Verge and embankment contractors keep telling me the same thing: the flat ground is easy, but the steep banks are still cut by people with brushcutters. I want a remote-controlled tracked flail mower for them, so the operator can stand on safe ground up to 200 m away. It should cut 1200 mm wide through grass and brush, with the height set from the handset anywhere between 25 and 180 mm. It must work on banks of up to 30 degrees and travel at 3.5 km/h or more on the level. Make it diesel, as that's what their vans carry, with 24 V electrics to suit their chargers.

If the radio link drops, drive to the tracks and power to the flails must be cut within half a second, and nobody should have to walk onto the slope to bring the machine back. The engine must not start while the flails would spin with it. It travels on their trailers, which give us 1.8 m of length, 1.55 m of width, 950 mm under the cover and 450 kg. Low branches will scrape over the top of it all day. These firms run and repair the machines themselves in a small yard with hand tools, so whatever wears has to come off there, and bearings and belts should be sizes that a local counter stocks.

We'll build 300 a year. We're a steel fabrication shop, cutting, folding and welding plate. Keep in mind that our press brake can't fold a deep, narrow channel and our lathe won't take a tube a metre long.

# The design

**What a 30 degree bank asks for**

I set a mass budget of 356 kg, but adding up the pieces gives an estimate of 399 kg, so I size the drives for 399 kg, or 3,914 N. With rolling resistance taken as 9% of the load on the ground, a 30 degree climb needs 3,914 × (0.5 + 0.09 × 0.87) = 2,260 N of track pull.

For brush I allow 6.5 kW per metre of cut, still to be tested. That is 7.8 kW at the rotor, or 25 N m at 3,000 rpm. With about 5% lost in each belt stage, the engine must give 7.8 / 0.95² = 8.6 kW. An air-cooled 498 cc diesel has 8.8 kW at 3,600 rpm, too thin a margin to call enough.

**Head, belts and engine lift as one**

The brief asks for 155 mm of lift at the rotor, and I give it 180. The obvious layout fixes the engine to the chassis and hinges only the head. With the lift hinge where it is, the distance from the crankshaft to the next pulley would then shrink from 462 to 427 mm over the lift, and the belts would go slack by about 70 mm.

So head, generator and engine share one swing frame, and the belts keep their length. The price is a heavy frame: about 200 kg with its moving parts, which puts an estimated 850 N m on the hinge. A 6,000 N electric actuator on an arm never shorter than 210 mm gives 1,260 N m. Its screw locks itself, and 53.6 mm of travel at 5 mm/s takes 11 seconds. Hydraulics would add a pump, tank and hoses for this one movement.

The hinge is a 22.2 mm pin in two greased bronze bushes.

**Getting power round the end of the rotor**

A belt straight from the engine to the rotor would either run through the flail chamber and leave an uncut strip, or need a pulley hung half a metre out from the engine. Instead, three B belts drive a cross shaft above the head. It carries the power out past the right end plate, where three more belts run down to the rotor.

Pulleys of 125 and 150 mm bring 3,600 rpm down to 3,000. At 25 N m the 150 mm pulleys see 25 / 0.075 = 333 N, or 111 N per belt.

The first belts are also the clutch. A hand lever pulls a 125 mm roller onto them through a spring of 355 N, which follows the belts as they wear. The roller is as large as the engine pulley, so it bends the belts no more tightly. A jack screw sets the second roller, and the arm's pivot bolt clamps it.

**A rotor that balances locally**

Forty-eight Y-blades hang on 24 pins, 47.5 mm apart. Each blade flares about 30 mm from its pin's middle, so neighbours overlap by 13 mm. Their tips run on a 343 mm circle at 314 × 0.1715 = 54 m/s. A pair of blades pulls on its pin with about 0.31 kg × 0.115 m × 314² = 3.5 kN. Each pin therefore has one neighbour opposite it, so the pulls cancel within one pitch rather than bowing the tube.

The tube is 88.9 × 4 mm S355 and 1,158 mm long, too long for the lathe. Its ends are counterbored in a jig, and short turned stubs are welded in. Blades are laser-cut spring steel, hardened, with both edges ground so a worn pair can be turned round.

**Tracks that move without the diesel**

Hydraulic track motors would stand still with the engine off, just when a stopped machine must come off the bank. I use two 24 V, 850 W motors with spring-applied brakes, each through a 30:1 gearbox. Each gives 2.7 N m × 30 × 0.85 = 69 N m rated at the sprocket, and 165 N m at peak. Two 12 V, 20 Ah batteries feed them, and a 2 kW generator keeps those charged.

The rubber tracks are 150 mm wide and touch over about 695 mm, so ground pressure is 3,914 / (2 × 0.15 × 0.695) = 19 kPa. Their outer edges stand 1,052 mm apart, inside the cut.

**What our shop makes of it**

At 300 a year, nearly everything is laser-cut plate, folded, welded and powder-coated. Chassis sides are 4.8 mm S235 with a ledge folded out over each track. A track frame as one channel, 86 mm wide and 116 deep, would defeat the brake, so it is two S355 angles welded along the top. The idler yoke, 76 mm wide and 74 deep, is still one piece; if a trial fold fails, it must be split too.

The idlers and rollers are an exception. That is 2,400 wheels a year, and a roller cut from solid would start as an 8.3 kg billet. They are sand-cast in grey iron, and their working faces and bearing seats are then turned.

Engine, motors, gearboxes, actuator, tracks, pulleys and belts are bought. Wheels run on 6204 bearings, and the shafts in UCF206 and UCF207 flange units.

**Stopping, and starting again**

The stop button, the receiver's own link output and the processor can each break the same circuit. That drops the main contactor, closes the brakes and shuts off the fuel. The link relay rides through gaps of up to 0.3 s. Once the link is back, the operator re-arms from the handset and drives off on the batteries. A switch at the clutch lever lets the electric starter crank, and the fuel latch set, only with the flails out of gear.

**Cables across the lift**

Leads to the engine, generator and actuator leave the box through two sealed glands, with slack for the 13.7 degree swing. The clutch has a Bowden cable. There are no hydraulic hoses; the engine's fuel hose moves with it.

**Building it and taking it apart**

The box is fitted out first, then the wheels. The complete swing frame is lowered in, and its hinge and actuator are pinned. Sprockets, tracks, lever, cage and lid follow.

For a new bearing at the rotor's driven end, the belt cover, the belts behind it, the rotor's pulley and the bearing unit come off. To change the whole rotor, both bearing units, the skids, the slot covers, the belt tensioner, the cross shaft's outer pulley and the cover's back plate must come off too; then it drops out through slots in the end plates. Skids are held by three bolts each. The batteries come out through a rear hatch.

**Check against the brief**

- Cut of 1200 mm: missed in the strict sense. The end plates stand 1,200 mm apart, but the blades sweep about 1,153 mm. The pins must go 49.6 mm apart, for 23 × 49.6 + 60 = 1,201 mm; the machine grows 48 mm wider. The hood and the fixing of its inspection panel have to be worked out for that width.
- Height of 25 to 180 mm: met, with about 20 to 200 mm.
- 30 degree banks: missed for long climbs. They need 108 N m per sprocket against 69 rated, so only short bursts; the continuous limit is about 16 degrees. At the trailer's limit of 450 kg that becomes 108 × 450 / 399 = 122 N m, so each motor must be rated for at least 122 / (30 × 0.85) = 4.8 N m. Generator, controller and room must be checked for it, as the present motors leave only 62 mm between their ends, where cables run. The brakes' torque isn't specified yet: to hold 450 kg, each needs 4,415 × 0.5 × 0.0955 / (2 × 30) = 3.5 N m at the motor. Facing downhill with the head up, I estimate that it starts to tip onto its skids near 30 degrees. Ballast at the rear must move that well past 30; how much has to be worked out with the chains and the wider head in front, within the 51 kg that the trailer leaves for all the changes together. If that is too little, the front idlers must move forward as well. Working across the slope is to be tested, and so are the engine's oil supply at that angle and the tracks' grip, which must reach at least tan 30° = 0.58.
- 3.5 km/h: met with the diesel running. On the generator's 28 V the sprockets turn at 117 rpm, and ten teeth of 60 mm pitch give 4.2 km/h. On the batteries alone it is 3.6 km/h at 24 V, and less as they run down.
- 200 m range: the radio is rated for 300 m; to be tested on site, with the longer cage over the antenna.
- Half-second cut-off: to be tested, with 0.3 s already used by the link relay. The rotor has no brake and coasts after the fuel is cut. That has to be timed, also with the clutch released, when the engine no longer slows it, and a brake added if flails still turn when someone can reach them.
- Recovery without walking onto the bank: not shown. Once the link is back it drives on the batteries, with the same limit on long climbs. At 2 × 40 A their 20 Ah last under 15 minutes, so the distance has to be worked out, and also a way to tow it if the link stays dead. Mowing again needs someone at the clutch lever.
- No start with the flails in gear: met, by the lever switch. The engine has only its electric starter. Once set, the fuel latch stays set through a stall or when the lever is engaged again, so a recoil rope could start the engine with the flails in gear; I buy it without one.
- Diesel and 24 V: met, with two 12 V batteries in series and a 24 V, 10 A charging socket. Whether their chargers fit it is to be asked.
- Trailer: met, at 1,590 × 1,387 × 858 mm and an estimated 399 kg. The mass is over my own budget. The wider head brings the width to 1,435 mm, and chains, cage and ballast must keep within the 210 mm of length and the 51 kg still free.
- Branches: partly met. The tube cage stands above the engine, but the antenna and the clutch lever behind it are unguarded. The cage must reach back over both, high enough for the lid to open. The lever's knob swings 8 mm into the line of the cage's hoops, so the place of the rear legs has to be worked out. The cage is not proven for a rollover.
- Yard repair: met for flails, belts, skids, sprockets and the shafts' bearing units, which are all bolted or simply slipped on, and for the tracks, whose idlers slide back 46 mm. The bearings of the wheels and belt rollers and the hinge bushes are pressed in and need a drift or puller. Bearings are stock sizes; whether a local counter has the B52.5 belt is to be checked.

Other trade-offs remain. The head's front has no curtain, so stones can fly forward and bystanders must keep away. Overlapping chains must hang across it, far enough ahead that brush can't push them into the flails. They must be tested with stones, and the lift checked for their weight. The hood's rear edge, 137 mm off the ground, needs a flap too. The belt guard is open toward the engine. A vented sheet must close that side. The fuel tank and the generator's belt hood come within 1 mm of the plane of the guard's edge, so the sheet's shape and its way in have to be worked out. Full rotor load and full generator load together exceed 8.8 kW, so the rotor slows when both are asked for, as on a climb. A stronger engine, or a control that slows travel first, has to be worked out. Only 26 mm separates the tread from the ledge above the sprocket, where mud can pack; a scraper or a cut-back ledge must prevent that.

**Not yet safe on a bank**

The model that follows still lacks the changes asked for above. All of them hold up its release, and so do the tests still to be done.

design.py (build123d, millimetres) builds the pieces and their assembly, and ends with product, the parts list, where each made piece names the folder of its shop programs. Its other words: bodies: what moves as one, the first standing still; joins: how the copies of a body hold; joints: a tree, each at 0 in the pose drawn; stops: copies that meet at the end of a range; loops: pins that close a linkage; couples: gears, screws, belts and cables; rolls: how it runs on the floor; springs: their two ends; cables: drawn only; order: each copy with the way it comes from, and how far; show: about six seconds of the product at work; along: threaded on before the wire is fixed; yearly: how many are made in a year; spec: the ratings, loads, sizes and flows of such a product; drives: what moves each axis; tools: tool points with their payload. Part 1 of 6:

FILE: design.py
"""Radio-controlled tracked diesel flail mower, 1200 mm cut.

x runs from the flail head (front, -x) to the control box, y across (left is -y), z up.
Flail head, generator and engine share one swing frame, so the belts keep their length as the head lifts.
Plates are drawn in the machine's side view (x, z) about their middle plane; corners are (x, z) or (x, z, radius).
"""

import math
from functools import cache

from build123d import *


# Stock sheet and plate
T15, T2, T27, T3, T5, T6, T10, T13 = 1.52, 1.9, 2.66, 3.04, 4.76, 6.35, 9.53, 12.7
BEND_R = {T15: 2, T2: 2.5, T27: 3.5, T3: 3.5, T5: 6, T6: 8}
CLEAR = {3: 3.4, 4: 4.5, 5: 5.5, 6: 6.6, 8: 9, 10: 11, 12: 13.5, 16: 17.5, 20: 20.5}
BOX_TUBE, BOX_TUBE_R, MEMBER_WALL, BEAM_WALL = 50.8, 5, 3, 2
COPE = 0.7  # a notched tube is sawn shorter than its span by this share of the tube it meets

# Axes, as (x, z)
ROTOR, CROSS, CRANK, GENERATOR = (-482, 191), (-239, 461), (217, 386), (-119, 405)
HINGE, LIFT = (278, 213), 13.7  # 180 mm at the rotor
SPROCKET, MOTOR, IDLER = (690, 271), (690, 374), (-34, 125)
ROLLERS = [(144, 98), (403, 98), (661, 98)]

# Rubber track 150 x 60 x 37 and its wheels
TRACK_Y, TRACK_W, TRACK_PITCH, TRACK_LINKS = 451, 150, 60, 37
CARCASS, TREAD, CORD = 12, 14, 8  # the cords lie CORD outside the wheel path
TREAD_STEP, SIPES = 36, range(22, 69, 10)  # from the middle of the track
GUIDE_GAP, GUIDE_W, GUIDE_H = 20, 12, 20
TEETH, TOOTH_H, SPROCKET_BOLTS, SPROCKET_PILOT = 10, 16, 37, 44
SPROCKET_R = TEETH * TRACK_PITCH / math.tau - CORD
IDLER_R, ROLLER_R = IDLER[1] - CARCASS - TREAD, ROLLERS[0][1] - CARCASS - TREAD
WHEEL_HUB_D, WHEEL_HUB_L, WHEEL_BORE, WHEEL_SHOULDER = 66, 65, 40, 15
IDLER_RIM, IDLER_WEB, ROLLER_GAP = 16, 8, 48
WHEEL_SEAT_D, JOCKEY_SEAT_D = 46.98, 31.98  # N7, as the outer rings turn
HUB_D, HUB_FLANGE, HUB_FLANGE_T, HUB_L, HUB_PILOT_L = 52, 98, 12, 44, 11
FRAME_W, FRAME_X, FRAME_Z, FRAME_HEEL, FRAME_GAP = 86, (-88, 730), (64, 180), 676, 50
FRAME_BEND_R = 9  # frame halves and yokes are S355, which needs a wider fold than S235
FRAME_IN = FRAME_W / 2 - T5
YOKE_Y = FRAME_IN - 0.4  # yoke and rollers slide in, until their axle bolts draw the frame onto them
YOKE_X, TENSION_Z, TENSION_LUGS, TENSION_L = 105, 202, (252, 319), 270

# Chassis and control box
SIDE_Y, SIDE_X, SIDE_Z = 318, (-184, 815), 127
LEDGE_X, LEDGE_Y, LEDGE_Z = -175, 420, 415  # the raised head's beam stands before the ledge, and the tread runs 25 under it
INSIDE_Y = SIDE_Y - T5
MEMBER_X, MEMBER_Z = (83, 590), 140
MEMBER_TOP = MEMBER_Z + BOX_TUBE / 2
LEDGE_HOLES, LEDGE_SLOTS, LEDGE_ROW = [(-160, 345), (-115, 345)], (588, 657), 402
WALL_HOLES, APRON_GUSSETS, APRON_GUSSET_H = [(-172, 272), (-172, 156)], (140, 590), 70
BOX_X, BOX_Z, BOX_SIDE_Z = (573, 811), 512, 369
BOX_IN = (BOX_X[0] + T3, BOX_X[1] - T3)
FLOOR_Z = SIDE_Z + T3
LID_Z, LID_CREST, LID_SLOPE, LID_SEAM, LID_LIP, LID_OPEN = 578, 692, 13, 496, 16, 95  # its lower edge laps the walls all round
BOX_KNUCKLE, LID_KNUCKLE, LID_HINGE_Y, LID_STOP_Y = (22.225, 6, 20), (14.287, 8.4, 24.4), 200, 188  # knuckles: outside, hole, length; the hinge is at the rear, clear of the silencer
LID_HINGE = (BOX_X[1] + BOX_KNUCKLE[0] / 2, LID_SEAM + 4)
LID_GAP = (BOX_KNUCKLE[0] - LID_KNUCKLE[0]) / 2 - T2
LID_IN, LID_Y = (BOX_X[0] - LID_GAP, BOX_X[1] + LID_GAP), INSIDE_Y + LID_GAP
LID_FRONT, LID_REAR = LID_IN[0] - T2, LID_IN[1] + T2
LID_REAR_Z = LID_Z - (LID_REAR - LID_CREST) * math.tan(math.radians(LID_SLOPE))
LID_GRIP, LID_BOLT, LID_EAR = 557, (555, 277), (10, 30)  # ear: beyond its bolt, and width
RIM_W, LID_FOAM, HATCH_FOAM, FOAM_SQUEEZE = 10, 6, 3, 1 / 3
RIM_Z, HATCH_X = BOX_Z + LID_FOAM * (1 - FOAM_SQUEEZE), BOX_X[1] + HATCH_FOAM * (1 - FOAM_SQUEEZE)
STRUT_PINS, STRUT_PLAY = [(615, 545), (765, 470)], 1  # the gas spring's, on the lid and on the box
HATCH_W, HATCH_Z, HATCH_SCREWS = 400, 315, [(y, z) for y in (-215, 215) for z in (156, 298)]
PANEL_Z, SOCKET_X, GAUGE_X, STOP_X, KEY_X, SOCKET_SCREWS = 462, 628, 678, 722, 767, 42
SHELF_X, SHELF_Y, SHELF_Z = 535, 207, 438
ANTENNA, TRANSMITTER_Y, TRANSMITTER_S = (630, 234), 10, 32

# Travel drives and electrics in the box
GEARBOX_Y, GEARBOX_R, GEARBOX_BOLTS, NOSE_D, NOSE_Y, GEAR_RATIO = 231, 92, 55, 64, 399, 30
MOTOR_D, MOTOR_BOLTS, MOTOR_FLANGE, MOTOR_L, BRAKE_L = 130, 52, 10, 130, 70
BATTERY, BATTERY_PLAY, STRAP_X, STRAP_W, STRAP_T, STRAP_SCREW_Y, PAD_T, PAD_SQUEEZE = (181, 77, 167), 2, 700, 31.75, 3, 100, 6, 2
TAPE = (110, 6, 3)  # foam, squeezed into the play beside and behind the batteries
BATTERY_X = MEMBER_X[1] + BOX_TUBE / 2 + BATTERY[0] / 2
CONTROLLER, CONTROLLER_Z, CONTROLLER_SCREWS = (45, 430, 90), 440, [(y, z) for y in (-180, 180) for z in (410, 470)]
BOARD, BOARD_R, BOARD_AT, STANDOFF_L = (160, 90, 1.6), 3, (-162, 452), 10
BOARD_HOLES = [(x, y) for x in (-75, 0, 75) for y in (-40, 40)]
BOARD_ROW, BOARD_COLUMN = 36, -66  # twelve latching plugs, no two alike
BOARD_PLUGS = {**{name: (way * (62 - 16.5 * k), BOARD_ROW) for way, names in ((1, ("supply", "stop", "gauge", "lift")), (-1, ("contactor", "fuel", "engine", "drive"))) for k, name in enumerate(names)},
               **{name: (BOARD_COLUMN, 20 - 14 * k) for k, name in enumerate(("fan", "lever", "receiver", "controller"))}}
RECEIVER_AT, FUSE_AT, CONTACTOR_AT, UNIT_SCREWS = (-42, 452), (55, 452), (145, 452), 36
LIFT_FUSE_AT = (240, 473)  # beside the contactor's output stud
WALL_UNITS = (RECEIVER_AT, FUSE_AT, CONTACTOR_AT, LIFT_FUSE_AT)
STARTER_FUSE = (750, -170)  # on the floor, behind the hatch
FAN_AT, FAN, FAN_DEEP, FAN_SCREWS, FAN_HOLE = (248, 397), 120, 38, 105, 116  # it draws air through the filter on the hatch, past batteries and motors
HATCH_VENT, VENT, VENT_DEEP, VENT_SEAT = (-70, 225), 124, 14, 6
BLOCK_X, BLOCK_STUDS = 650, 110
GLANDS, GLAND_D = [(80, 325), (-200, 240)], 32
ANTENNA_HOLE, SENSOR_HOLE, GROMMET_D = (ANTENNA[1], 540), (600, 445), 10
GLAND_WAYS = {10: (-5.5, 0), 9: (5.5, 0), 6: (0.5, 7.5), 4: (0.5, -7.5)}  # holes in a gland's seal, by their diameter
CLIP_X, CLIP_Y, CLIP_R, CLIP_FOOT, CLIP_T = (20, 340), -214, 7.5, 17, 1.6

# Lift
ACTUATOR_Y, ACTUATOR_X, ACTUATOR_TOP, ACTUATOR_FOOT, ACTUATOR_STROKE, ACTUATOR_SPARE = -70, 508, 376, 154, 56, 2
ACTUATOR_L, FORK_W = ACTUATOR_TOP - ACTUATOR_FOOT, 25
EYE_PIN, EYE_D, EYE_BUSH_L = 10, 12, 8  # each fork's plain pin turns in an ISO 3547 bush, pressed into a reamed hole
HANGER_X, HANGER_Y, HANGER_Z, HANGER_BOLTS = 483, (-160, 20), 418, 42
HINGE_TUBE, HINGE_WALL, HINGE_PIN, BUSH_D, BUSH_L, BUSH_FLANGE, KEEPER_R = 44.45, 6.35, 22.225, 33, 30, 3, 40
HINGE_TUBE_Y, NIPPLE_Y = INSIDE_Y - BUSH_FLANGE - 1, 268

# Swing frame
DECK_Y, DECK_Z, DECK_STEP, DECK_END = 229, 240, -59, 366
BEAM_X, BEAM_Z = -266, 344  # front face and top
PLATFORM_Z = BEAM_Z + T5
ENGINE_FEET, ENGINE_FRONT, BLOCK_FACE = [(x, y) for x in (114, 327) for y in (-35, 55)], 64, 74
JACK_X, JACK_Y, JACK_Z, JACK_L = 29, (-45, 50), 255, 60

# Flail head
HEAD_Y = 600
HEAD_OUT = HEAD_Y + T5
HOOD_TOP = 393
HOOD = [(BEAM_X, 137), (BEAM_X, BEAM_Z), (-384, HOOD_TOP), (-547, HOOD_TOP), (-591, 375)]
HOOD_FRONT = [(-630, 349), (-666, 305), (-687, 246), (-726, 246), (-726, 221)]
END_FRONT = [(-657, 404, 186), (-696, 254), (-731, 254, 3), (-731, 223), (-709, 206, 40), (-628, 104, 400), (-489, -3, 130), (-260, 122, 4), (-260, 244), (-228, 244, 5), (-224, 275), (-206, 283, 8)]
END_BACK = [(-206, 354, 6), (-262, 354), (-321, 404, 20)]
END_RISER = [(-206, 363, 20), (-184, 391, 20), (-184, 520, 8), (-295, 520, 8), (-295, 479, 10), (-350, 479, 14), (-350, 404, 10)]
END_SLOT, SLOT_COVER_L = 50, 168
HOOD_TAB, HOOD_TABS, FRONT_TABS = 20, [(0, 23), (0, 129), (2, 86)], [(1, 30)]  # they locate the sheets in the end plates: run of the sheet, and distance along it
PANEL_X, PANEL, PANEL_TRAY, PANEL_WINDOW = -466, (152, 1090), (112, 1040, 20), (90, 320)
PANEL_SCREWS = [(x, y) for x in (-66, 66) for y in (-534, -178, 178, 534)]
SKID, SKID_R, SKID_Y = [(-737, 256), (-737, 202), (-658, 85), (-504, -23), (-297, 66)], [100, 150, 183], (580, 660)  # its inner edge lies outboard of the end flails
SKID_LUGS, SKID_LUG_H = [(1, 66), (2, 56), (3, 168)], 38  # run of the skid, and distance along it
BAR_D, BAR_WALL, BAR_R, BAR_FOOT, BAR_LEAN, BAR_H = 25.4, 1.6, 55, (-579, 276), 26, 338
RAIL_D, RAILS = 22.225, (127, 234)
SOCKET_D, SOCKET_WALL, SOCKET_L, SOCKET_SCREWS_AT = 34.925, 4.5, 86, (18, 68)
BAR_Y = HEAD_OUT + SOCKET_D / 2

# Rotor: 24 pairs of Y-blades in a double spiral that is mirrored at the middle. Each flail's neighbour stands opposite it, so their pull cancels on the spot and doesn't bow the tube
ROTOR_D, ROTOR_WALL, ROTOR_Y, STUB_PLUG, STUB_COLLAR, STUB_NECK, JOURNAL = 88.9, 4, 579, 16, 8, 44, 35
STUB_SEAT, STUB_PLAY = 81.5, 0.05  # the tube's ends are bored to centre the stubs
WEIGHT, WEIGHT_SPOTS = (15, 20), [(-560, 285), (560, 105)]  # one in each end plane; the balancing machine gives each rotor's angles and lengths
FLAILS, FLAIL_PITCH, FLAIL_TURN, FLAIL_R, FLAIL_BUSH, FLAIL_GAP, FLAIL_PLAY = 24, 47.5, 60, 75, 16, 11.4, 0.4  # the bolt draws the lugs onto the bush
BLADE_W, BLADE_SHANK, BLADE_LEG, BLADE_BEND, BLADE_R, BLADE_BEVEL, BLADE_LAND = 40, 51, 52, 30, 24, 30, 0.6

# Belt drives: B section to the rotor, A section to the generator
B_BELT, A_BELT, BELT_FLANK = (17, 11, 4.2), (13, 8, 3.3), 20  # top width, height, pitch line below the top
PULLEY_D, ENGINE_PULLEY_D, GENERATOR_PULLEY_D, PULLEY_W, GROOVES, PULLEY_RECESS = 150, 125, 80, 63, (12.5, 31.5, 50.5), 12
SHAFT_D, SHAFT_BAR, SHAFT_SEAT, KEY, KEY_DEPTH = 30, 31.75, 100, (8, 7, 32), 4
PULLEY_BORE, PULLEY_HUB, PULLEY_DRAW, SHOULDER_OUT = 25, 64, 2, 2  # the bolt draws each hub onto a shoulder of its shaft, which stands out of the bearing's inner ring
UCF = {206: (108, 80, 83, 12, 14, 31, 18, 30, 62, 38.1, 15.9, 19, 39.7), 207: (117, 90, 92, 14, 16, 34, 19, 35, 72, 42.9, 17.5, 20, 46.1)}  # side, hub, bolts, hole, flange, height, middle, bore, seat, ring, short end, outer ring, rim
GRUB_L, GRUB_ANGLES, GRUB_Z = 6, (0, 90), {206: 35, 207: 39}
MAIN_Y = DECK_Y - 40.2 - SHOULDER_OUT - PULLEY_HUB  # faces of the pulleys
SIDE_BELT_Y = HEAD_OUT + 44.4 + SHOULDER_OUT + PULLEY_HUB
GENERATOR_BELT_Y, PTO_Y = 102, 86
HOUSING_D, HOUSING_WALL = 60.325, 3
COVER_R, COVER_Y, COVER_PLAY, COVER_SLOT, COVER_BACK_BOLT = 93, (HEAD_OUT + T15, 720), 8, (28, 6, 640), (-337, 457)  # slot: length, width, y
COVER_TABS = [(0, 73), (2, 115), (1, 100)]  # run of the band, and distance along it
# The side belts' roller stands on an arm, which a jack screw sets and the pivot bolt then clamps. It gives 35 of slack for fitting at 252 degrees, and takes up 50 at 200
TENSIONER_PIVOT, TENSIONER_L, TENSIONER_W, TENSIONER_WAY, TENSIONER_SLACK = (-240, 354), 110, 28, 223, 252
TENSIONER_JACK, TENSIONER_LUG, TENSIONER_LUG_W, PAD_W = 33, 48, 24, 36  # the screw from the pivot, and its lug from the arm's middle line
TAB_W, TAB_HOLE = 26, 24
GUARD_R, GUARD_Y, GUARD_TAB_X, GUARD_BOLTS = 88, (122, 301), -147, [(323, 148), (323, 202)]
GUARD_LOW, GUARD_GAP, GUARD_SLOT = 322, 2, 66  # the side sheet's lower edge, its gap to cheek and web, and its slot for the shaft's housing
GUARD_NOSE, GUARD_NOSE_R, GUARD_WING = (-358, 392), 105, (135, 84)  # behind the wing's corner (x, y) it also covers the generator's belt
GEN_D, GEN_Y, GEN_BRACKET_Y, GEN_BOLTS = 110, (-192, 63), -45, [(-210, 403), (-119, 476)]
GEN_LUG, GEN_LUG_Y, GEN_EAR, GEN_SET = (-190, 367), 38, 12, 6  # a third ear at the pulley's end takes the belt's pull
GEN_STUD_R, GEN_STUDS = 60, (-150, 20)  # y of its plus and minus terminals
GEN_COVER_Y, GEN_COVER_BOLTS, GEN_FOOT_Y, GEN_FOOT_SCREW = (-200, -56), [(-231, -176), (-231, -73)], -222, (-156, -213)
BELT_HOOD_Y, BELT_HOOD_R, BELT_HOOD_FOOT, BELT_HOOD_BOLT = (BLOCK_FACE + T15, 121), 55, (-196, 102), (105, 415)  # over the generator's belt

# Belt clutch, and its hand lever
CLUTCH, JOCKEY, JOCKEY_D, CLUTCH_Y, CLUTCH_SWING = (137, 294), (35, 348), 125, 197, 28  # the rollers are as large as the engine pulley
JOCKEY_SHOULDER, JOCKEY_FACE, JOCKEY_W, JOCKEY_RIM = 3, 13, 64, 6.5  # shoulder and face of its bearings
CLUTCH_HORN, SPRING_EYE, SPRING_ANCHOR, CABLE_STOP = (127, 352), (70, 340), (-34, 272), (344, 328)
ROCKER, ROCKER_SWING, ROCKER_ARMS = (235, 268), 31, (62, 95)  # arms of the cable and of the tension spring
PIN_D, PIN_L, PIN_GROOVES, PIN_GROOVE_D, PIN_GROOVE_W = 11.112, 34, (22, 30), 8, 4
SPRING_Y, RETURN_SPRING, TENSION_SPRING = 218, (16, 1.6, 36, 88), (21, 3.5, 25, 114)  # outside, wire, coils, free length
KEEPERS_R, KEEPER_ANGLES, KEEPER_L, KEEPER_IN = 75, (80, -95), 130, 20  # bolts 4 mm off the belts, which push the slack off the engine pulley
LEVER, LEVER_Y, LEVER_LEAN, LEVER_SWING, LEVER_CRANK, LEVER_PAST, LEVER_ROD, LEVER_L = (669, 467), 372, 37, 85, 65, 5, 12.7, 142
LEVER_FRONT, LEVER_FOOT, LEVER_BOLTS, LEVER_BOLT_Y = 572, 324, (605, 712), 345  # the bolts stand inboard of the track
SENSOR_R, SENSOR_WAY, SENSOR_L, SENSOR_GAP = 40, 150, 35, 1.5  # the released lever's plate stands before it
DISC_SPRING_H = 1.85  # pressed from 2.05
ADJUSTER_L = 24

# Cage
CAGE_D, CAGE_WALL, CAGE_X, CAGE_Y, CAGE_Z, CAGE_SPAN, CAGE_LEAN, CAGE_R, CAGE_BARS = 31.75, 2, 187, 386, 842, 553, 5, 88, 134
CAGE_FOOT, CAGE_BOLT = (100, 42), 46

UP = (Align.CENTER, Align.CENTER, Align.MIN)
DOWN = (Align.CENTER, Align.CENTER, Align.MAX)
SIDES = (-1, 1)


# ---------------------------------------------------------------- drawing aids

def polar(r, angle, about=(0, 0)):
    return about[0] + r * math.cos(math.radians(angle)), about[1] + r * math.sin(math.radians(angle))


def heading(a, b):
    return math.degrees(math.atan2(b[1] - a[1], b[0] - a[0]))


def run(corners, close=False):
    """Lines through the corners, with an arc at each one that has a radius."""
    points, stops = [Vector(c[0], c[1]) for c in corners], []
    for k, (corner, p) in enumerate(zip(corners, points)):
        if len(corner) > 2 and corner[2]:
            a, b = (points[k - 1] - p).normalized(), (points[(k + 1) % len(points)] - p).normalized()
            half, r = math.radians(a.get_angle(b)) / 2, corner[2]
            stops.append([p + a * (r / math.tan(half)), p + (a + b).normalized() * (r / math.sin(half) - r), p + b * (r / math.tan(half))])
        else:
            stops.append([p])
    edges = []
    for k, stop in enumerate(stops):
        if len(stop) == 3:
            edges.append(Edge.make_three_point_arc(*stop))
        ahead = stops[(k + 1) % len(stops)][0]
        if (close or k + 1 < len(stops)) and (ahead - stop[-1]).length > 1e-6:
            edges.append(Edge.make_line(stop[-1], ahead))
    return Wire(edges)


def outline(*corners):
    area = sum(a[0] * b[1] - a[1] * b[0] for a, b in zip(corners, corners[1:] + corners[:1]))
    return Face(run(corners if area > 0 else corners[::-1], close=True))


def bent(points, t, radii=None):
    """Section of bent sheet: the points lie on one face, the metal to their left; radii are the inside ones."""
    ways = [heading(a, b) for a, b in zip(points, points[1:])]
    near, far = [points[0]], [polar(t, ways[0] + 90, points[0])]
    for p, before, after, r in zip(points[1:], ways, ways[1:], radii or [BEND_R[t]] * len(points)):
        turn = (after - before + 180) % 360 - 180
        near.append((*p, r + t * (turn > 0)))
        far.append((*polar(t / math.cos(math.radians(turn / 2)), before + turn / 2 + 90, p), r + t * (turn < 0)))
    return outline(*near, points[-1], polar(t, ways[-1] + 90, points[-1]), *far[::-1])


def tangents(wheels):
    """For a band running clockwise over wheels (x, z, r), r negative where it bends back: the direction from each centre to where the band leaves it."""
    return [heading(a, b) + math.degrees(math.acos((a[2] - b[2]) / math.dist(a[:2], b[:2]))) for a, b in zip(wheels, wheels[1:] + wheels[:1])]


def band(wheels, out=0):
    """That band's line, moved out by so much."""
    angles, edges = tangents(wheels), []
    for k, (wheel, leave) in enumerate(zip(wheels, angles)):
        arrive, ahead, r = angles[k - 1], wheels[(k + 1) % len(wheels)], wheel[2] + out
        wrap = (arrive - leave) % 360 if wheel[2] > 0 else -((leave - arrive) % 360)
        edges.append(Edge.make_three_point_arc(*(polar(r, a, wheel) for a in (arrive, arrive - wrap / 2, leave))))
        edges.append(Edge.make_line(polar(r, leave, wheel), polar(ahead[2] + out, leave, ahead)))
    return Wire(edges)


def hull(*wheels, out=0):
    return Face(band(list(wheels), out))


def plate(face, t):
    extrude(face, amount=t / 2, dir=(0, 0, 1), both=True)


def turned(*corners):
    """Revolves corners (radius, z) about z."""
    revolve(Plane.XZ * outline(*corners), Axis.Z)


def holes(d, *spots, plane=Plane.XY, depth=30):
    with Locations(*[plane.location * Pos(*spot) for spot in spots]):
        Cylinder(d / 2, depth, mode=Mode.SUBTRACT)


def slot(d, a, b):
    return hull((*a, d / 2), (*b, d / 2))


def arc_slot(d, about, r, start, end):
    spots = lambda radius, *angles: [polar(radius, a, about) for a in angles]
    outer, inner = spots(r + d / 2, start, (start + end) / 2, end), spots(r - d / 2, end, (start + end) / 2, start)
    first, last = (polar(d / 2, a + way * 90, polar(r, a, about)) for a, way in ((start, -1), (end, 1)))
    return Face(Wire([Edge.make_three_point_arc(*arc) for arc in (outer, (outer[2], last, inner[0]), inner, (inner[2], first, outer[0]))]))


def cut(*faces, plane=Plane.XY, depth=30):
    extrude([plane * face for face in faces], amount=depth / 2, both=True, mode=Mode.SUBTRACT)


def window(x0, x1, y0, y1, r=0):
    return outline((x0, y0, r), (x1, y0, r), (x1, y1, r), (x0, y1, r))


def block(x, y, z, r=0, mode=Mode.ADD):
    """A box between the given limits, its edges rounded to r."""
    solid = Solid.make_box(x[1] - x[0], y[1] - y[0], z[1] - z[0], Plane((x[0], y[0], z[0])))
    add(solid.fillet(r, solid.edges()) if r else solid, mode=mode)


def peg(d, a, b, mode=Mode.ADD):
    add(Solid.make_cylinder(d / 2, math.dist(a, b), Plane(a, z_dir=Vector(b) - Vector(a))), mode=mode)


def pipe(d, corners, plane, mode=Mode.ADD):
    """A round bar along corners drawn on the plane."""
    path = plane * run(corners)
    sweep(Face(Wire.make_circle(d / 2, Plane(path @ 0, z_dir=path % 0))), path, mode=mode)


def square(pitch, about=(0, 0)):
    return [(about[0] + i * pitch / 2, about[1] + j * pitch / 2) for i in SIDES for j in SIDES]


def across(spot, y, way=-1):
    """A place at (x, z) whose own z points to the left (-1) or the right (1)."""
    return Pos(spot[0], y, spot[1]) * Rot(-90 * way, 0, 0)


def side_view(y):
    return across((0, 0), y)


def along(x, spot, way):
    """A place at (y, z) whose own z points to the front (-1) or the rear (1), its own y up."""
    return Plane((x, *spot), x_dir=(0, way, 0), z_dir=(way, 0, 0)).location


def spin(angle):
    return Rot(0, 0, angle)


def behind(place, depth):
    """The place of a nut on the far side of the work."""
    return place * Pos(0, 0, -depth) * Rot(180, 0, 0)


# ---------------------------------------------------------------- worked out from the sizes

TRACK_WHEELS = [(*SPROCKET, SPROCKET_R), (*ROLLERS[-1], ROLLER_R), (*IDLER, IDLER_R)]
MAIN_WHEELS = [(*CROSS, PULLEY_D / 2), (*CRANK, ENGINE_PULLEY_D / 2), (*JOCKEY, -JOCKEY_D / 2 - B_BELT[2])]
GENERATOR_WHEELS = [(*GENERATOR, GENERATOR_PULLEY_D / 2), (*CRANK, ENGINE_PULLEY_D / 2)]
SPROCKET_PHASE = tangents(TRACK_WHEELS)[-1]
HUB_Y = TRACK_Y - T13 / 2  # the face that the sprocket is bolted to
FLAIL_SPOTS = sorted((way * (k + 0.5) * FLAIL_PITCH, (180 * (k + (way < 0)) + FLAIL_TURN * (k // 2 + 1)) % 360) for way in SIDES for k in range(FLAILS // 2))
TENSIONER, TENSIONER_OFF = (polar(TENSIONER_L, way, TENSIONER_PIVOT) for way in (TENSIONER_WAY, TENSIONER_SLACK))
LUG_SPOT = polar(TENSIONER_LUG, TENSIONER_WAY + 90, polar(TENSIONER_JACK, TENSIONER_WAY, TENSIONER_PIVOT))
TENSIONER_ARM_Y = HEAD_OUT + T13 + T13 / 2  # it lies on its pad
SIDE_WHEELS = [(*ROTOR, PULLEY_D / 2), (*CROSS, PULLEY_D / 2), (*TENSIONER, -JOCKEY_D / 2 - B_BELT[2])]
COVER_WHEELS = [(*ROTOR, COVER_R), (*CROSS, COVER_R), (*TENSIONER_OFF, JOCKEY_D / 2 + COVER_PLAY)]
COVER_WAYS = [tangents(COVER_WHEELS)[k] for k, _ in COVER_TABS]
COVER_BOLTS = [polar(s, way - 90, polar(COVER_WHEELS[k][2] + TAB_HOLE, way, COVER_WHEELS[k])) for (k, s), way in zip(COVER_TABS, COVER_WAYS)]
GUARD_WAY, GUARD_SILL = heading(CROSS, CRANK), BEAM_Z + 8
GUARD_BOLT = polar(GUARD_R - T15 - TAB_HOLE, GUARD_WAY + 90, polar(GUARD_TAB_X - CROSS[0], GUARD_WAY, CROSS))
SKID_WAYS = [heading(SKID[k], SKID[k + 1]) for k, _ in SKID_LUGS]
SKID_BOLTS = [polar(T5 + SKID_LUG_H, way + 90, polar(s, way, SKID[k])) for (k, s), way in zip(SKID_LUGS, SKID_WAYS)]
SKID_W = SKID_Y[1] - SKID_Y[0]
CAGE_FEET = [CAGE_X + way * CAGE_SPAN / 2 for way in SIDES]
LEVER_PIN = polar(LEVER_CRANK, -LEVER_PAST, LEVER)
ROCKER_PINS = [polar(arm, 90 - ROCKER_SWING / 2, ROCKER) for arm in ROCKER_ARMS]
RETURN_PINS, TENSION_PINS = (SPRING_ANCHOR, SPRING_EYE), (CLUTCH_HORN, ROCKER_PINS[1])
KEEPER_SPOTS = [polar(KEEPERS_R, angle) for angle in KEEPER_ANGLES]
SENSOR = polar(SENSOR_R, SENSOR_WAY, LEVER)
CROSS_SHAFT_Y = (MAIN_Y + PULLEY_RECESS + PULLEY_DRAW, SIDE_BELT_Y - PULLEY_RECESS - PULLEY_DRAW)
PULLEY_SEAT = PULLEY_HUB - PULLEY_RECESS - PULLEY_DRAW
BLADE_PIN = Plane((0, *polar(BLADE_SHANK, 180 + BLADE_BEND)), x_dir=(-1, 0, 0), z_dir=(0, *polar(1, BLADE_BEND - 90)))
JOCKEY_Y, TENSIONER_Y = MAIN_Y + GROOVES[1], SIDE_BELT_Y - GROOVES[1]
STRUT_SHUT, STRUT_WAY = math.dist(*STRUT_PINS), heading(*STRUT_PINS)
CLIP_BOLTS = [(x, CLIP_Y + CLIP_FOOT) for x in CLIP_X]
MEMBER_L, HOUSING_L, HINGE_PIN_L = 2 * TRACK_Y - FRAME_W, HEAD_Y - DECK_Y - T5 - 2 * T6, 2 * (SIDE_Y + T5 + 4)
APRON_W = TRACK_Y - FRAME_W / 2 - SIDE_Y
LID_BOLT_SPOTS = [(LID_BOLT[0], way * LID_BOLT[1]) for way in SIDES]
BEAM_HOLES, BEAM_HOLE_D = [(x - BEAM_X - BOX_TUBE / 2, -y) for x, y in GEN_COVER_BOLTS], 21
# Sleeves: outside, bore, length
WHEEL_SLEEVE, ROLLER_SPACER, IDLER_SPACER = ((27, CLEAR[20], length) for length in (2 * WHEEL_SHOULDER, YOKE_Y - WHEEL_SHOULDER - 14, YOKE_Y - T5 - WHEEL_SHOULDER - 14))
JOCKEY_SLEEVE, JOCKEY_SPACER = ((17, 12.3, length) for length in (2 * JOCKEY_SHOULDER, CLUTCH_Y - T6 / 2 - JOCKEY_Y - JOCKEY_FACE))
TENSIONER_POST = (TENSIONER_W, 12.3, TENSIONER_Y - JOCKEY_FACE - JOCKEY_SPACER[2] - TENSIONER_ARM_Y - T13 / 2)
FLAIL_SLEEVE, CLUTCH_BOSS = (FLAIL_BUSH, 12.3, FLAIL_GAP - FLAIL_PLAY), (25, 16.1, 39.6)
KEY_IN = KEY[2] / 2 + 6  # a key's middle from the end of its shaft


# ---------------------------------------------------------------- lengths of stock

def round_tube(d, wall, length):
    with BuildPart() as tube:
        Cylinder(d / 2, length)
        Hole(d / 2 - wall)
    return tube.part


def box_tube(wall, length):
    with BuildPart() as tube:
        with BuildSketch():
            RectangleRounded(BOX_TUBE, BOX_TUBE, BOX_TUBE_R)
            RectangleRounded(BOX_TUBE - 2 * wall, BOX_TUBE - 2 * wall, BOX_TUBE_R - wall, mode=Mode.SUBTRACT)
        extrude(amount=length / 2, both=True)
    return tube.part


def coped_tube(d, wall, span, onto):
    """A tube between two others whose axes are span apart, notched to lie on them."""
    with BuildPart() as tube:
        add(round_tube(d, wall, span - COPE * onto))
        for way in SIDES:
            peg(onto, (-d, 0, way * span / 2), (d, 0, way * span / 2), Mode.SUBTRACT)
    return tube.part


def hoop(d, wall, corners):
    with BuildPart() as tube:
        path = run(corners)
        with BuildSketch(Plane(path @ 0, z_dir=path % 0)):
            Circle(d / 2)
            Circle(d / 2 - wall, mode=Mode.SUBTRACT)
        sweep(path=path)
    return tube.part


def sleeve(d, bore, length):
    with BuildPart() as part:
        Cylinder(d / 2, length, align=UP)
        Hole(bore / 2)
        chamfer(part.edges().filter_by(GeomType.CIRCLE), 0.3)
    return part.part


# ---------------------------------------------------------------- chassis

@cache
def make_left_side():
    """Side plate with the ledge folded out; y = 0 is its outer face."""
    out, under = LEDGE_Y - SIDE_Y, LEDGE_Z - T5
    with BuildPart() as side:
        extrude(Plane.YZ.offset(SIDE_X[0]) * bent([(-out, under), (0, under), (0, SIDE_Z)], T5), amount=SIDE_X[1] - SIDE_X[0])
        fillet(side.edges().filter_by(Axis.Z).group_by(Axis.Y)[0].sort_by(Axis.X)[-1], 35)
        fillet(side.edges().filter_by(Axis.Y).group_by(Axis.Z)[0].sort_by(Axis.X)[0], 20)
        wall = Plane.XZ
        cut(outline((SIDE_X[0] - 3, LEDGE_Z - 40), (LEDGE_X, LEDGE_Z - 24), (LEDGE_X, LEDGE_Z + 5), (SIDE_X[0] - 3, LEDGE_Z + 5)), plane=wall, depth=3 * out)
        cut(*[window(x - BOX_TUBE / 2 - 0.2, x + BOX_TUBE / 2 + 0.2, SIDE_Z - 10, MEMBER_TOP, BOX_TUBE_R - 1) for x in MEMBER_X], plane=wall)
        holes(NOSE_D + 0.6, SPROCKET, plane=wall)
        holes(CLEAR[10], *square(2 * GEARBOX_BOLTS, SPROCKET), plane=wall)
        holes(HINGE_PIN + 0.3, HINGE, plane=wall)
        holes(CLEAR[8], polar(KEEPER_R, 90, HINGE), plane=wall)
        holes(7, *WALL_HOLES, plane=wall)
        ledge = Plane.XY.offset(LEDGE_Z)
        holes(CLEAR[10], *[(x, SIDE_Y - y) for x, y in LEDGE_HOLES], *[(x - CAGE_BOLT, SIDE_Y - CAGE_Y) for x in CAGE_FEET], plane=ledge)
        cut(*[slot(CLEAR[8], (x, SIDE_Y - LEDGE_ROW - 5), (x, SIDE_Y - LEDGE_ROW + 5)) for x in LEDGE_SLOTS], plane=ledge)
    return side.part


@cache
def make_right_side():
    with BuildPart() as side:
        add(mirror(make_left_side(), Plane.XZ, mode=Mode.PRIVATE))
        holes(CLEAR[8], *[(x, LEVER_BOLT_Y - SIDE_Y) for x in LEVER_BOLTS], plane=Plane.XY.offset(LEDGE_Z))
    return side.part


@cache
def make_cross_member():
    return box_tube(MEMBER_WALL, MEMBER_L)


@cache
def make_apron():
    """Lies on the cross members, between the chassis side and the track frame."""
    with BuildPart() as apron:
        plate(window(MEMBER_X[0] - BOX_TUBE / 2, MEMBER_X[1] + BOX_TUBE / 2, -APRON_W / 2, APRON_W / 2), T3)
    return apron.part


@cache
def make_apron_gusset():
    with BuildPart() as gusset:
        plate(outline((0, 0), (APRON_W - 10, 0), (APRON_W - 10, 6), (6, APRON_GUSSET_H), (0, APRON_GUSSET_H)), T5)
    return gusset.part


@cache
def make_bulkhead():
    """Front wall of the box, drawn as seen from behind (y, z)."""
    with BuildPart() as wall:
        plate(window(-INSIDE_Y, INSIDE_Y, MEMBER_TOP, BOX_Z), T3)
        holes(CLEAR[5], *CONTROLLER_SCREWS)
        holes(GLAND_D + 0.2, *GLANDS)
    return wall.part


@cache
def make_floor():
    with BuildPart() as floor:
        plate(window(MEMBER_X[1] + BOX_TUBE / 2, BOX_X[1], -INSIDE_Y, INSIDE_Y), T3)
        holes(CLEAR[6], *[(STRAP_X, way * STRAP_SCREW_Y) for way in SIDES])
        holes(CLEAR[4], *[(STARTER_FUSE[0] + way * UNIT_SCREWS / 2, STARTER_FUSE[1]) for way in SIDES])
        holes(8, *[(BOX_X[1] - 30, way * 280) for way in SIDES])  # drains
    return floor.part


@cache
def make_rear_wall():
    with BuildPart() as wall:
        plate(window(-INSIDE_Y, INSIDE_Y, FLOOR_Z, BOX_Z), T3)
        cut(window(-HATCH_W / 2, HATCH_W / 2, 0, HATCH_Z, 10))
        holes(CLEAR[6], *HATCH_SCREWS)
        holes(FAN_HOLE, FAN_AT)
        holes(CLEAR[4], *[(y + way * UNIT_SCREWS / 2, z) for y, z in WALL_UNITS for way in SIDES], *square(FAN_SCREWS, FAN_AT))
        holes(4.2, *[(BOARD_AT[0] + y, BOARD_AT[1] + z) for y, z in BOARD_HOLES])  # M3 self-clinching standoffs
    return wall.part


def hatch_plate(t):
    plate(window(-HATCH_W / 2 - 30, HATCH_W / 2 + 30, SIDE_Z, HATCH_Z + 14, 10), t)
    holes(CLEAR[6], *HATCH_SCREWS)


@cache
def make_hatch():
    with BuildPart() as hatch:
        hatch_plate(T2)
        holes(FAN_HOLE, HATCH_VENT)
        holes(CLEAR[4], *square(FAN_SCREWS, HATCH_VENT))
    return hatch.part


@cache
def make_hatch_gasket():
    """Open at the bottom, where the box drains."""
    with BuildPart() as gasket:
        hatch_plate(HATCH_FOAM)
        cut(window(-HATCH_W / 2, HATCH_W / 2, 0, HATCH_Z, 10))
    return gasket.part


@cache
def make_switch_wall():
    with BuildPart() as wall:
        plate(window(*BOX_IN, BOX_SIDE_Z, BOX_Z), T2)
        holes(22.3, (STOP_X, PANEL_Z), (KEY_X, PANEL_Z))  # IEC 60947 22 mm devices
        holes(29, (GAUGE_X, PANEL_Z))
        holes(25, (SOCKET_X, PANEL_Z))
        holes(CLEAR[4], *[(SOCKET_X + way * SOCKET_SCREWS / 2, PANEL_Z) for way in SIDES])
    return wall.part


@cache
def make_right_wall():
    with BuildPart() as wall:
        plate(window(*BOX_IN, BOX_SIDE_Z, BOX_Z), T2)
        holes(GROMMET_D, SENSOR_HOLE)
    return wall.part


@cache
def make_lid_top():
    """Its front lip lies over the lid's front."""
    lip = LID_FRONT - T2
    with BuildPart() as lid:
        plate(bent([(LID_REAR, LID_SEAM), (LID_REAR, LID_REAR_Z), (LID_CREST, LID_Z), (lip, LID_Z), (lip, LID_Z - LID_LIP)], T2), 2 * (LID_Y + T2))
        for way in SIDES:  # notches for the box's knuckles
            block((BOX_X[1], LID_REAR + 1), (BOX_SIDE_Z, LID_HINGE[1] + 10), sorted((way * (LID_HINGE_Y - 0.5), way * (LID_HINGE_Y + BOX_KNUCKLE[2] + 1))), mode=Mode.SUBTRACT)
    return lid.part


@cache
def make_lid_front():
    """Its flange sheds the water and is the grip; the flange's ears are bolted to the catches."""
    half, ear, wide = LID_Y + T2, LID_BOLT[0] - LID_EAR[0], LID_EAR[1] / 2
    with BuildPart() as front:
        extrude(Plane.XZ * bent([(LID_FRONT, LID_Z - T2 - BEND_R[T2]), (LID_FRONT, LID_SEAM + T2), (ear, LID_SEAM + T2)], T2), amount=half, both=True)
        edge = [(LID_IN[0], half), (LID_GRIP, half, 4), (LID_GRIP, LID_BOLT[1] + wide, 3), (ear, LID_BOLT[1] + wide, 6), (ear, LID_BOLT[1] - wide, 6), (LID_GRIP, LID_BOLT[1] - wide, 3)]
        extrude(outline(*mirrored(edge)), amount=LID_Z, dir=(0, 0, 1), mode=Mode.INTERSECT)
        holes(CLEAR[6] + 1, *LID_BOLT_SPOTS, plane=Plane.XY.offset(LID_SEAM))
        holes(GROMMET_D, ANTENNA_HOLE, plane=Plane.YZ.offset(LID_FRONT))
    return front.part


@cache
def make_lid_side():
    r, drop = BEND_R[T2], T2 / math.cos(math.radians(LID_SLOPE))
    with BuildPart() as side:
        plate(outline((LID_IN[0], LID_SEAM), (LID_IN[1], LID_SEAM), (LID_IN[1], LID_REAR_Z - drop, r + 1), (LID_CREST - 1, LID_Z - T2), (LID_IN[0], LID_Z - T2, 1)), T2)
    return side.part


def lid_frame(t, inset):
    plate(window(LID_IN[0] + inset, LID_IN[1] - inset, inset - LID_Y, LID_Y - inset), t)
    cut(window(LID_IN[0] + RIM_W, LID_IN[1] - RIM_W, RIM_W - LID_Y, LID_Y - RIM_W, 3))


@cache
def make_lid_rim():
    """Carries the gasket, which the walls' top edges press into."""
    with BuildPart() as rim:
        lid_frame(T2, 0)
    return rim.part


@cache
def make_lid_gasket():
    with BuildPart() as gasket:
        lid_frame(LID_FOAM, 1)
    return gasket.part


@cache
def make_lid_catch():
    ear, half = LID_BOLT[0] - LID_EAR[0], LID_EAR[1] / 2
    with BuildPart() as catch:
        plate(outline((BOX_X[0], -half), (BOX_X[0], half), (ear, half, 6), (ear, -half, 6)), T10)
        holes(6, (LID_BOLT[0], 0))  # M6
    return catch.part


def knuckle(d, hole, length):
    with BuildPart() as part:
        Cylinder(d / 2, length, align=UP)
        Hole(hole / 2)
    return part.part


@cache
def make_box_knuckle():
    """Tapped M6; two more of them carry the gas spring's pins."""
    return knuckle(*BOX_KNUCKLE)


@cache
def make_lid_knuckle():
    return knuckle(*LID_KNUCKLE)


@cache
def make_lid_stop():
    """The open lid's rear skirt lies on its top edge."""
    lean, (x, z) = 90 - LID_OPEN, LID_HINGE
    root = polar(LID_KNUCKLE[0] / 2, lean + 90, LID_HINGE)
    with BuildPart() as stop:
        plate(outline((BOX_X[1], z - 36), (BOX_X[1], z - 13), (x + 12, z - 13, 8), polar(12, lean, root), (*polar(28, lean, root), 2), (x + 28, z - 22, 8), (x, z - 36, 8)), T6)
    return stop.part


@cache
def make_bulkhead_rib():
    with BuildPart() as rib:
        extrude(Plane.YZ.offset(SHELF_X) * bent([(SHELF_Y, 283), (SHELF_Y, SHELF_Z), (-SHELF_Y, SHELF_Z), (-SHELF_Y, 283)], T3), amount=BOX_X[0] - SHELF_X)
    return rib.part


@cache
def make_lift_hanger():
    with BuildPart() as hanger:
        plate(window(HANGER_X, BOX_X[0], HANGER_Y[0] - 8, HANGER_Y[1] + 8, 2), T10)
        holes(CLEAR[10], *[(ACTUATOR_X, ACTUATOR_Y + way * HANGER_BOLTS) for way in SIDES])
    return hanger.part


@cache
def make_hanger_gusset():
    """Leads the actuator's thrust and its moment down into the rear cross member."""
    under, front, member, foot = HANGER_Z - T10, BOX_X[0] - 43, MEMBER_X[1] - BOX_TUBE / 2, MEMBER_Z - 18
    with BuildPart() as gusset:
        plate(outline((HANGER_X, under), (HANGER_X, under - 30, 10), (front, under - 56, 20), (front, foot, 8), (member, foot), (member, MEMBER_TOP), (BOX_X[0], MEMBER_TOP), (BOX_X[0], under)), T6)
    return gusset.part


@cache
def make_lift_shoe():
    with BuildPart() as shoe:
        plate(window(-22, 22, -HANGER_BOLTS - 18, HANGER_BOLTS + 18, 6), T13)
        holes(10, *[(0, way * HANGER_BOLTS) for way in SIDES])  # M10
    return shoe.part


@cache
def make_lift_eye():
    top = HANGER_Z - T10 - T13 - ACTUATOR_TOP
    with BuildPart() as eye:
        plate(outline((-15, top), (-15, -15, 15), (15, -15, 15), (15, top)), T10)
        holes(EYE_D, (0, 0))
    return eye.part


STRAP_HALF, STRAP_TOP = BATTERY[1] + BATTERY_PLAY + STRAP_T / 2, BATTERY[2] + PAD_T - PAD_SQUEEZE + STRAP_T / 2  # of its middle line; it squeezes the pad
STRAP_PATH = [(way * y, *rest) for way in SIDES for y, *rest in [(STRAP_HALF, STRAP_TOP, 5), (STRAP_HALF, STRAP_T / 2, 5), (STRAP_SCREW_Y + 12, STRAP_T / 2)][::way]]


@cache
def make_battery_strap():
    with BuildPart() as strap:
        path = run(STRAP_PATH)
        sweep(Plane(path @ 0, x_dir=(0, 1, 0), z_dir=path % 0) * window(-STRAP_T / 2, STRAP_T / 2, -STRAP_W / 2, STRAP_W / 2), path)
        holes(CLEAR[6], *[(way * STRAP_SCREW_Y, 0) for way in SIDES], plane=Plane.XZ)
    return strap.part


@cache
def make_battery_stop():
    with BuildPart() as stop:
        plate(outline((-60, 0), (60, 0), (60, 7, 3), (-60, 7, 3)), T5)
    return stop.part


@cache
def make_battery_pad():
    with BuildPart() as pad:
        plate(window(-STRAP_W / 2, STRAP_W / 2, 4 - BATTERY[1], BATTERY[1] - 4, 2), PAD_T)
    return pad.part


@cache
def make_relay_board():
    with BuildPart() as board:
        extrude(window(-BOARD[0] / 2, BOARD[0] / 2, -BOARD[1] / 2, BOARD[1] / 2, BOARD_R), amount=BOARD[2])
        with Locations(*BOARD_HOLES):
            Hole(1.6)
    return board.part


# ---------------------------------------------------------------- track units

@cache
def make_left_frame_half():
    # A track frame is two angles welded along the top, since one channel is too deep for the brake
    (x0, x1), (z0, z1), half = FRAME_X, FRAME_Z, FRAME_W / 2
    with BuildPart() as frame:
        extrude(Plane.YZ.offset(x0) * bent([(0, z1), (-half, z1), (-half, z0)], T5, [FRAME_BEND_R]), amount=x1 - x0)
        fillet(frame.edges().filter_by(Axis.Y).group_by(Axis.Z)[0].group_by(Axis.X)[0], 14)
        cut(outline((x1, z1 - 14), (FRAME_HEEL, z0), (FRAME_HEEL, z0 - 5), (x1 + 5, z0 - 5), (x1 + 5, z1 - 14)), slot(CLEAR[20], (x0 - 20, IDLER[1]), (12, IDLER[1])), plane=Plane.XZ, depth=2 * FRAME_W)
        holes(CLEAR[20], *ROLLERS, plane=Plane.XZ, depth=2 * FRAME_W)
        cut(window(x0 - 20, YOKE_X + 55, -FRAME_GAP / 2, FRAME_GAP / 2, 6), window(SPROCKET[0] - 86, x1 + 20, -FRAME_GAP / 2, FRAME_GAP / 2, 6), plane=Plane.XY.offset(z1))
    return frame.part


@cache
def make_right_frame_half():
    with BuildPart() as frame:
        add(mirror(make_left_frame_half(), Plane.XZ, mode=Mode.PRIVATE))
    return frame.part


@cache
def make_tension_lug():
    with BuildPart() as lug:
        plate(outline((-28, FRAME_Z[1]), (28, FRAME_Z[1]), (20, TENSION_Z + 20, 10), (-20, TENSION_Z + 20, 10)), T10)
        holes(CLEAR[16], (0, TENSION_Z))
    return lug.part


@cache
def make_idler_yoke():
    """A saddle that slides under the frame's top: its arms reach down to the idler's axle, its tongue rises to the tension screw."""
    top, front, rear = FRAME_Z[1] - T5 - 0.5, IDLER[0] + 94, YOKE_X - T5 - FRAME_BEND_R - 6  # slid back to fit the track, the saddle clears the front roller
    x, z = IDLER
    with BuildPart() as yoke:
        extrude(Plane.YZ.offset(x - 24) * bent([(YOKE_Y, z - 24), (YOKE_Y, top), (-YOKE_Y, top), (-YOKE_Y, z - 24)], T5, [FRAME_BEND_R] * 2), amount=rear - x + 24)
        arm = outline((x - 24, z + 24, 20), (x - 24, z - 24, 20), (x + 50, z - 24, 30), (rear, z + 18), (rear, top + 1), (front, top + 1), (front, top - T5 - FRAME_BEND_R - 3), (front - 30, z + 24, 20))
        extrude(Plane.XZ * arm, amount=FRAME_W, both=True, mode=Mode.INTERSECT)
        extrude(Plane.XZ * bent([(rear - 1, top - T5), (YOKE_X, top - T5), (YOKE_X, TENSION_Z + 20)], T5, [FRAME_BEND_R]), amount=21, both=True)
        fillet(yoke.edges().filter_by(Axis.X).group_by(Axis.Z)[-1], 12)
        holes(CLEAR[20], IDLER, plane=Plane.XZ, depth=FRAME_W)
        holes(CLEAR[16], (0, TENSION_Z), plane=Plane.YZ.offset(YOKE_X))
    return yoke.part


def mirrored(half):
    """A wheel's whole section from the half above its middle plane."""
    return [*half, *[(c[0], -c[1], *c[2:]) for c in half[::-1] if c[1]]]


WHEEL_SEAT = [(WHEEL_BORE / 2, WHEEL_SHOULDER), (WHEEL_SEAT_D / 2, WHEEL_SHOULDER), (WHEEL_SEAT_D / 2, WHEEL_HUB_L / 2 - 1), (24.5, WHEEL_HUB_L / 2)]  # for a 6204 bearing

ROLLER_SKIN = [(ROLLER_R - 1, WHEEL_HUB_L / 2), (ROLLER_R, WHEEL_HUB_L / 2 - 1), (ROLLER_R, ROLLER_GAP / 2), (WHEEL_HUB_D / 2 - 3, ROLLER_GAP / 2 - 5, 5)]
IDLER_SKIN = [(WHEEL_HUB_D / 2 - 1, WHEEL_HUB_L / 2), (WHEEL_HUB_D / 2, IDLER_WEB / 2, 6), (IDLER_R - 16, IDLER_WEB / 2, 4), (IDLER_R - 12, IDLER_RIM / 2), (IDLER_R - 1, IDLER_RIM / 2), (IDLER_R, IDLER_RIM / 2 - 1)]


@cache
def make_track_roller():
    """Two rims that run astride the track's guide lugs."""
    with BuildPart() as roller:
        turned(*mirrored(WHEEL_SEAT + ROLLER_SKIN))
    return roller.part


@cache
def make_idler():
    """One rim that runs between the guide lugs."""
    with BuildPart() as idler:
        turned(*mirrored(WHEEL_SEAT + IDLER_SKIN))
    return idler.part


@cache
def make_wheel_sleeve():
    return sleeve(*WHEEL_SLEEVE)


@cache
def make_roller_spacer():
    return sleeve(*ROLLER_SPACER)


@cache
def make_idler_spacer():
    return sleeve(*IDLER_SPACER)


@cache
def make_sprocket():
    tip = SPROCKET_R + TOOTH_H
    with BuildPart() as sprocket:
        with BuildSketch():
            Circle(SPROCKET_R)
            with PolarLocations(0, TEETH):
                add(outline((SPROCKET_R - 5, -14), (SPROCKET_R + 6, -11, 12), (tip, -5, 3), (tip, 5, 3), (SPROCKET_R + 6, 11, 12), (SPROCKET_R - 5, 14)))
            with PolarLocations(61, 4):
                RectangleRounded(22, 44, 6, mode=Mode.SUBTRACT)
        extrude(amount=T13)
        holes(SPROCKET_PILOT + 0.4, (0, 0))
        with PolarLocations(SPROCKET_BOLTS, 4, 45):
            Hole(CLEAR[10] / 2)
    return sprocket.part


HUB_SKIN = [(SPROCKET_PILOT / 2 - 1, HUB_PILOT_L), (SPROCKET_PILOT / 2, HUB_PILOT_L - 1), (SPROCKET_PILOT / 2, 0), (HUB_FLANGE / 2 - 1, 0), (HUB_FLANGE / 2, -1), (HUB_FLANGE / 2, 1 - HUB_FLANGE_T), (HUB_FLANGE / 2 - 1, -HUB_FLANGE_T), (HUB_D / 2, -HUB_FLANGE_T, 2), (HUB_D / 2, 1 - HUB_L), (HUB_D / 2 - 1, -HUB_L)]
HUB_BORE = [(SHAFT_D / 2 + 0.5, HUB_PILOT_L), (SHAFT_D / 2, HUB_PILOT_L - 0.5), (SHAFT_D / 2, 0.5 - HUB_L), (SHAFT_D / 2 + 0.5, -HUB_L)]
KEYWAY_TOP = SHAFT_D / 2 + 3.3  # DIN 6885, 8 x 7


@cache
def make_sprocket_hub():
    with BuildPart() as hub:
        turned(*HUB_SKIN, *HUB_BORE[::-1])
        cut(window(0, KEYWAY_TOP, -KEY[0] / 2, KEY[0] / 2), depth=3 * HUB_L)
        with PolarLocations(SPROCKET_BOLTS, 4, 45):
            Hole(5)  # M10
    return hub.part


# ---------------------------------------------------------------- swing frame

@cache
def make_deck():
    with BuildPart() as deck:
        plate(bent([(DECK_END, DECK_Z), (DECK_STEP, DECK_Z), (DECK_STEP, PLATFORM_Z), (BEAM_X + 6, PLATFORM_Z)], T5), 2 * DECK_Y)
        bed, top = Plane((0, DECK_Z, 0), x_dir=(1, 0, 0), z_dir=(0, 1, 0)), Plane((0, PLATFORM_Z, 0), x_dir=(1, 0, 0), z_dir=(0, 1, 0))
        cut(*[slot(CLEAR[10], (x - 8, y), (x + 8, y)) for x, y in ENGINE_FEET], window(147, 244, -45, 60, 15), window(45, 244, -200, -107, 15), window(-20, 244, 107, 200, 15), plane=bed)  # chaff falls through the windows
        holes(CLEAR[8], *GUARD_BOLTS, plane=bed)
        holes(CLEAR[6], *CLIP_BOLTS, plane=bed)
        holes(CLEAR[8], *GEN_COVER_BOLTS, BELT_HOOD_FOOT, plane=top)
        holes(CLEAR[6], GEN_FOOT_SCREW, plane=top)
    return deck.part


BEAM_BACK, BEAM_UNDER = BEAM_X + BOX_TUBE, BEAM_Z - BOX_TUBE
CHEEK_KEEL = [(BEAM_BACK, BEAM_UNDER), (BEAM_X, BEAM_UNDER), (BEAM_X, 225), (-60, 180, 60), (MEMBER_X[0] - 40, 180), (MEMBER_X[0] - 20, MEMBER_TOP + 1), (MEMBER_X[0] + 20, MEMBER_TOP + 1), (MEMBER_X[0] + 40, 174), (HINGE[0] + 30, 174, 40), (DECK_END, 227, 10)]  # the foot is the down stop, 1 mm behind the actuator's end switch


@cache
def make_left_cheek():
    with BuildPart() as cheek:
        plate(outline(*CHEEK_KEEL, (DECK_END, 256, 5), (40, 256, 40), (DECK_STEP, PLATFORM_Z, 10), (BEAM_BACK, PLATFORM_Z)), T5)
        holes(HINGE_TUBE + 0.4, HINGE)
    return cheek.part
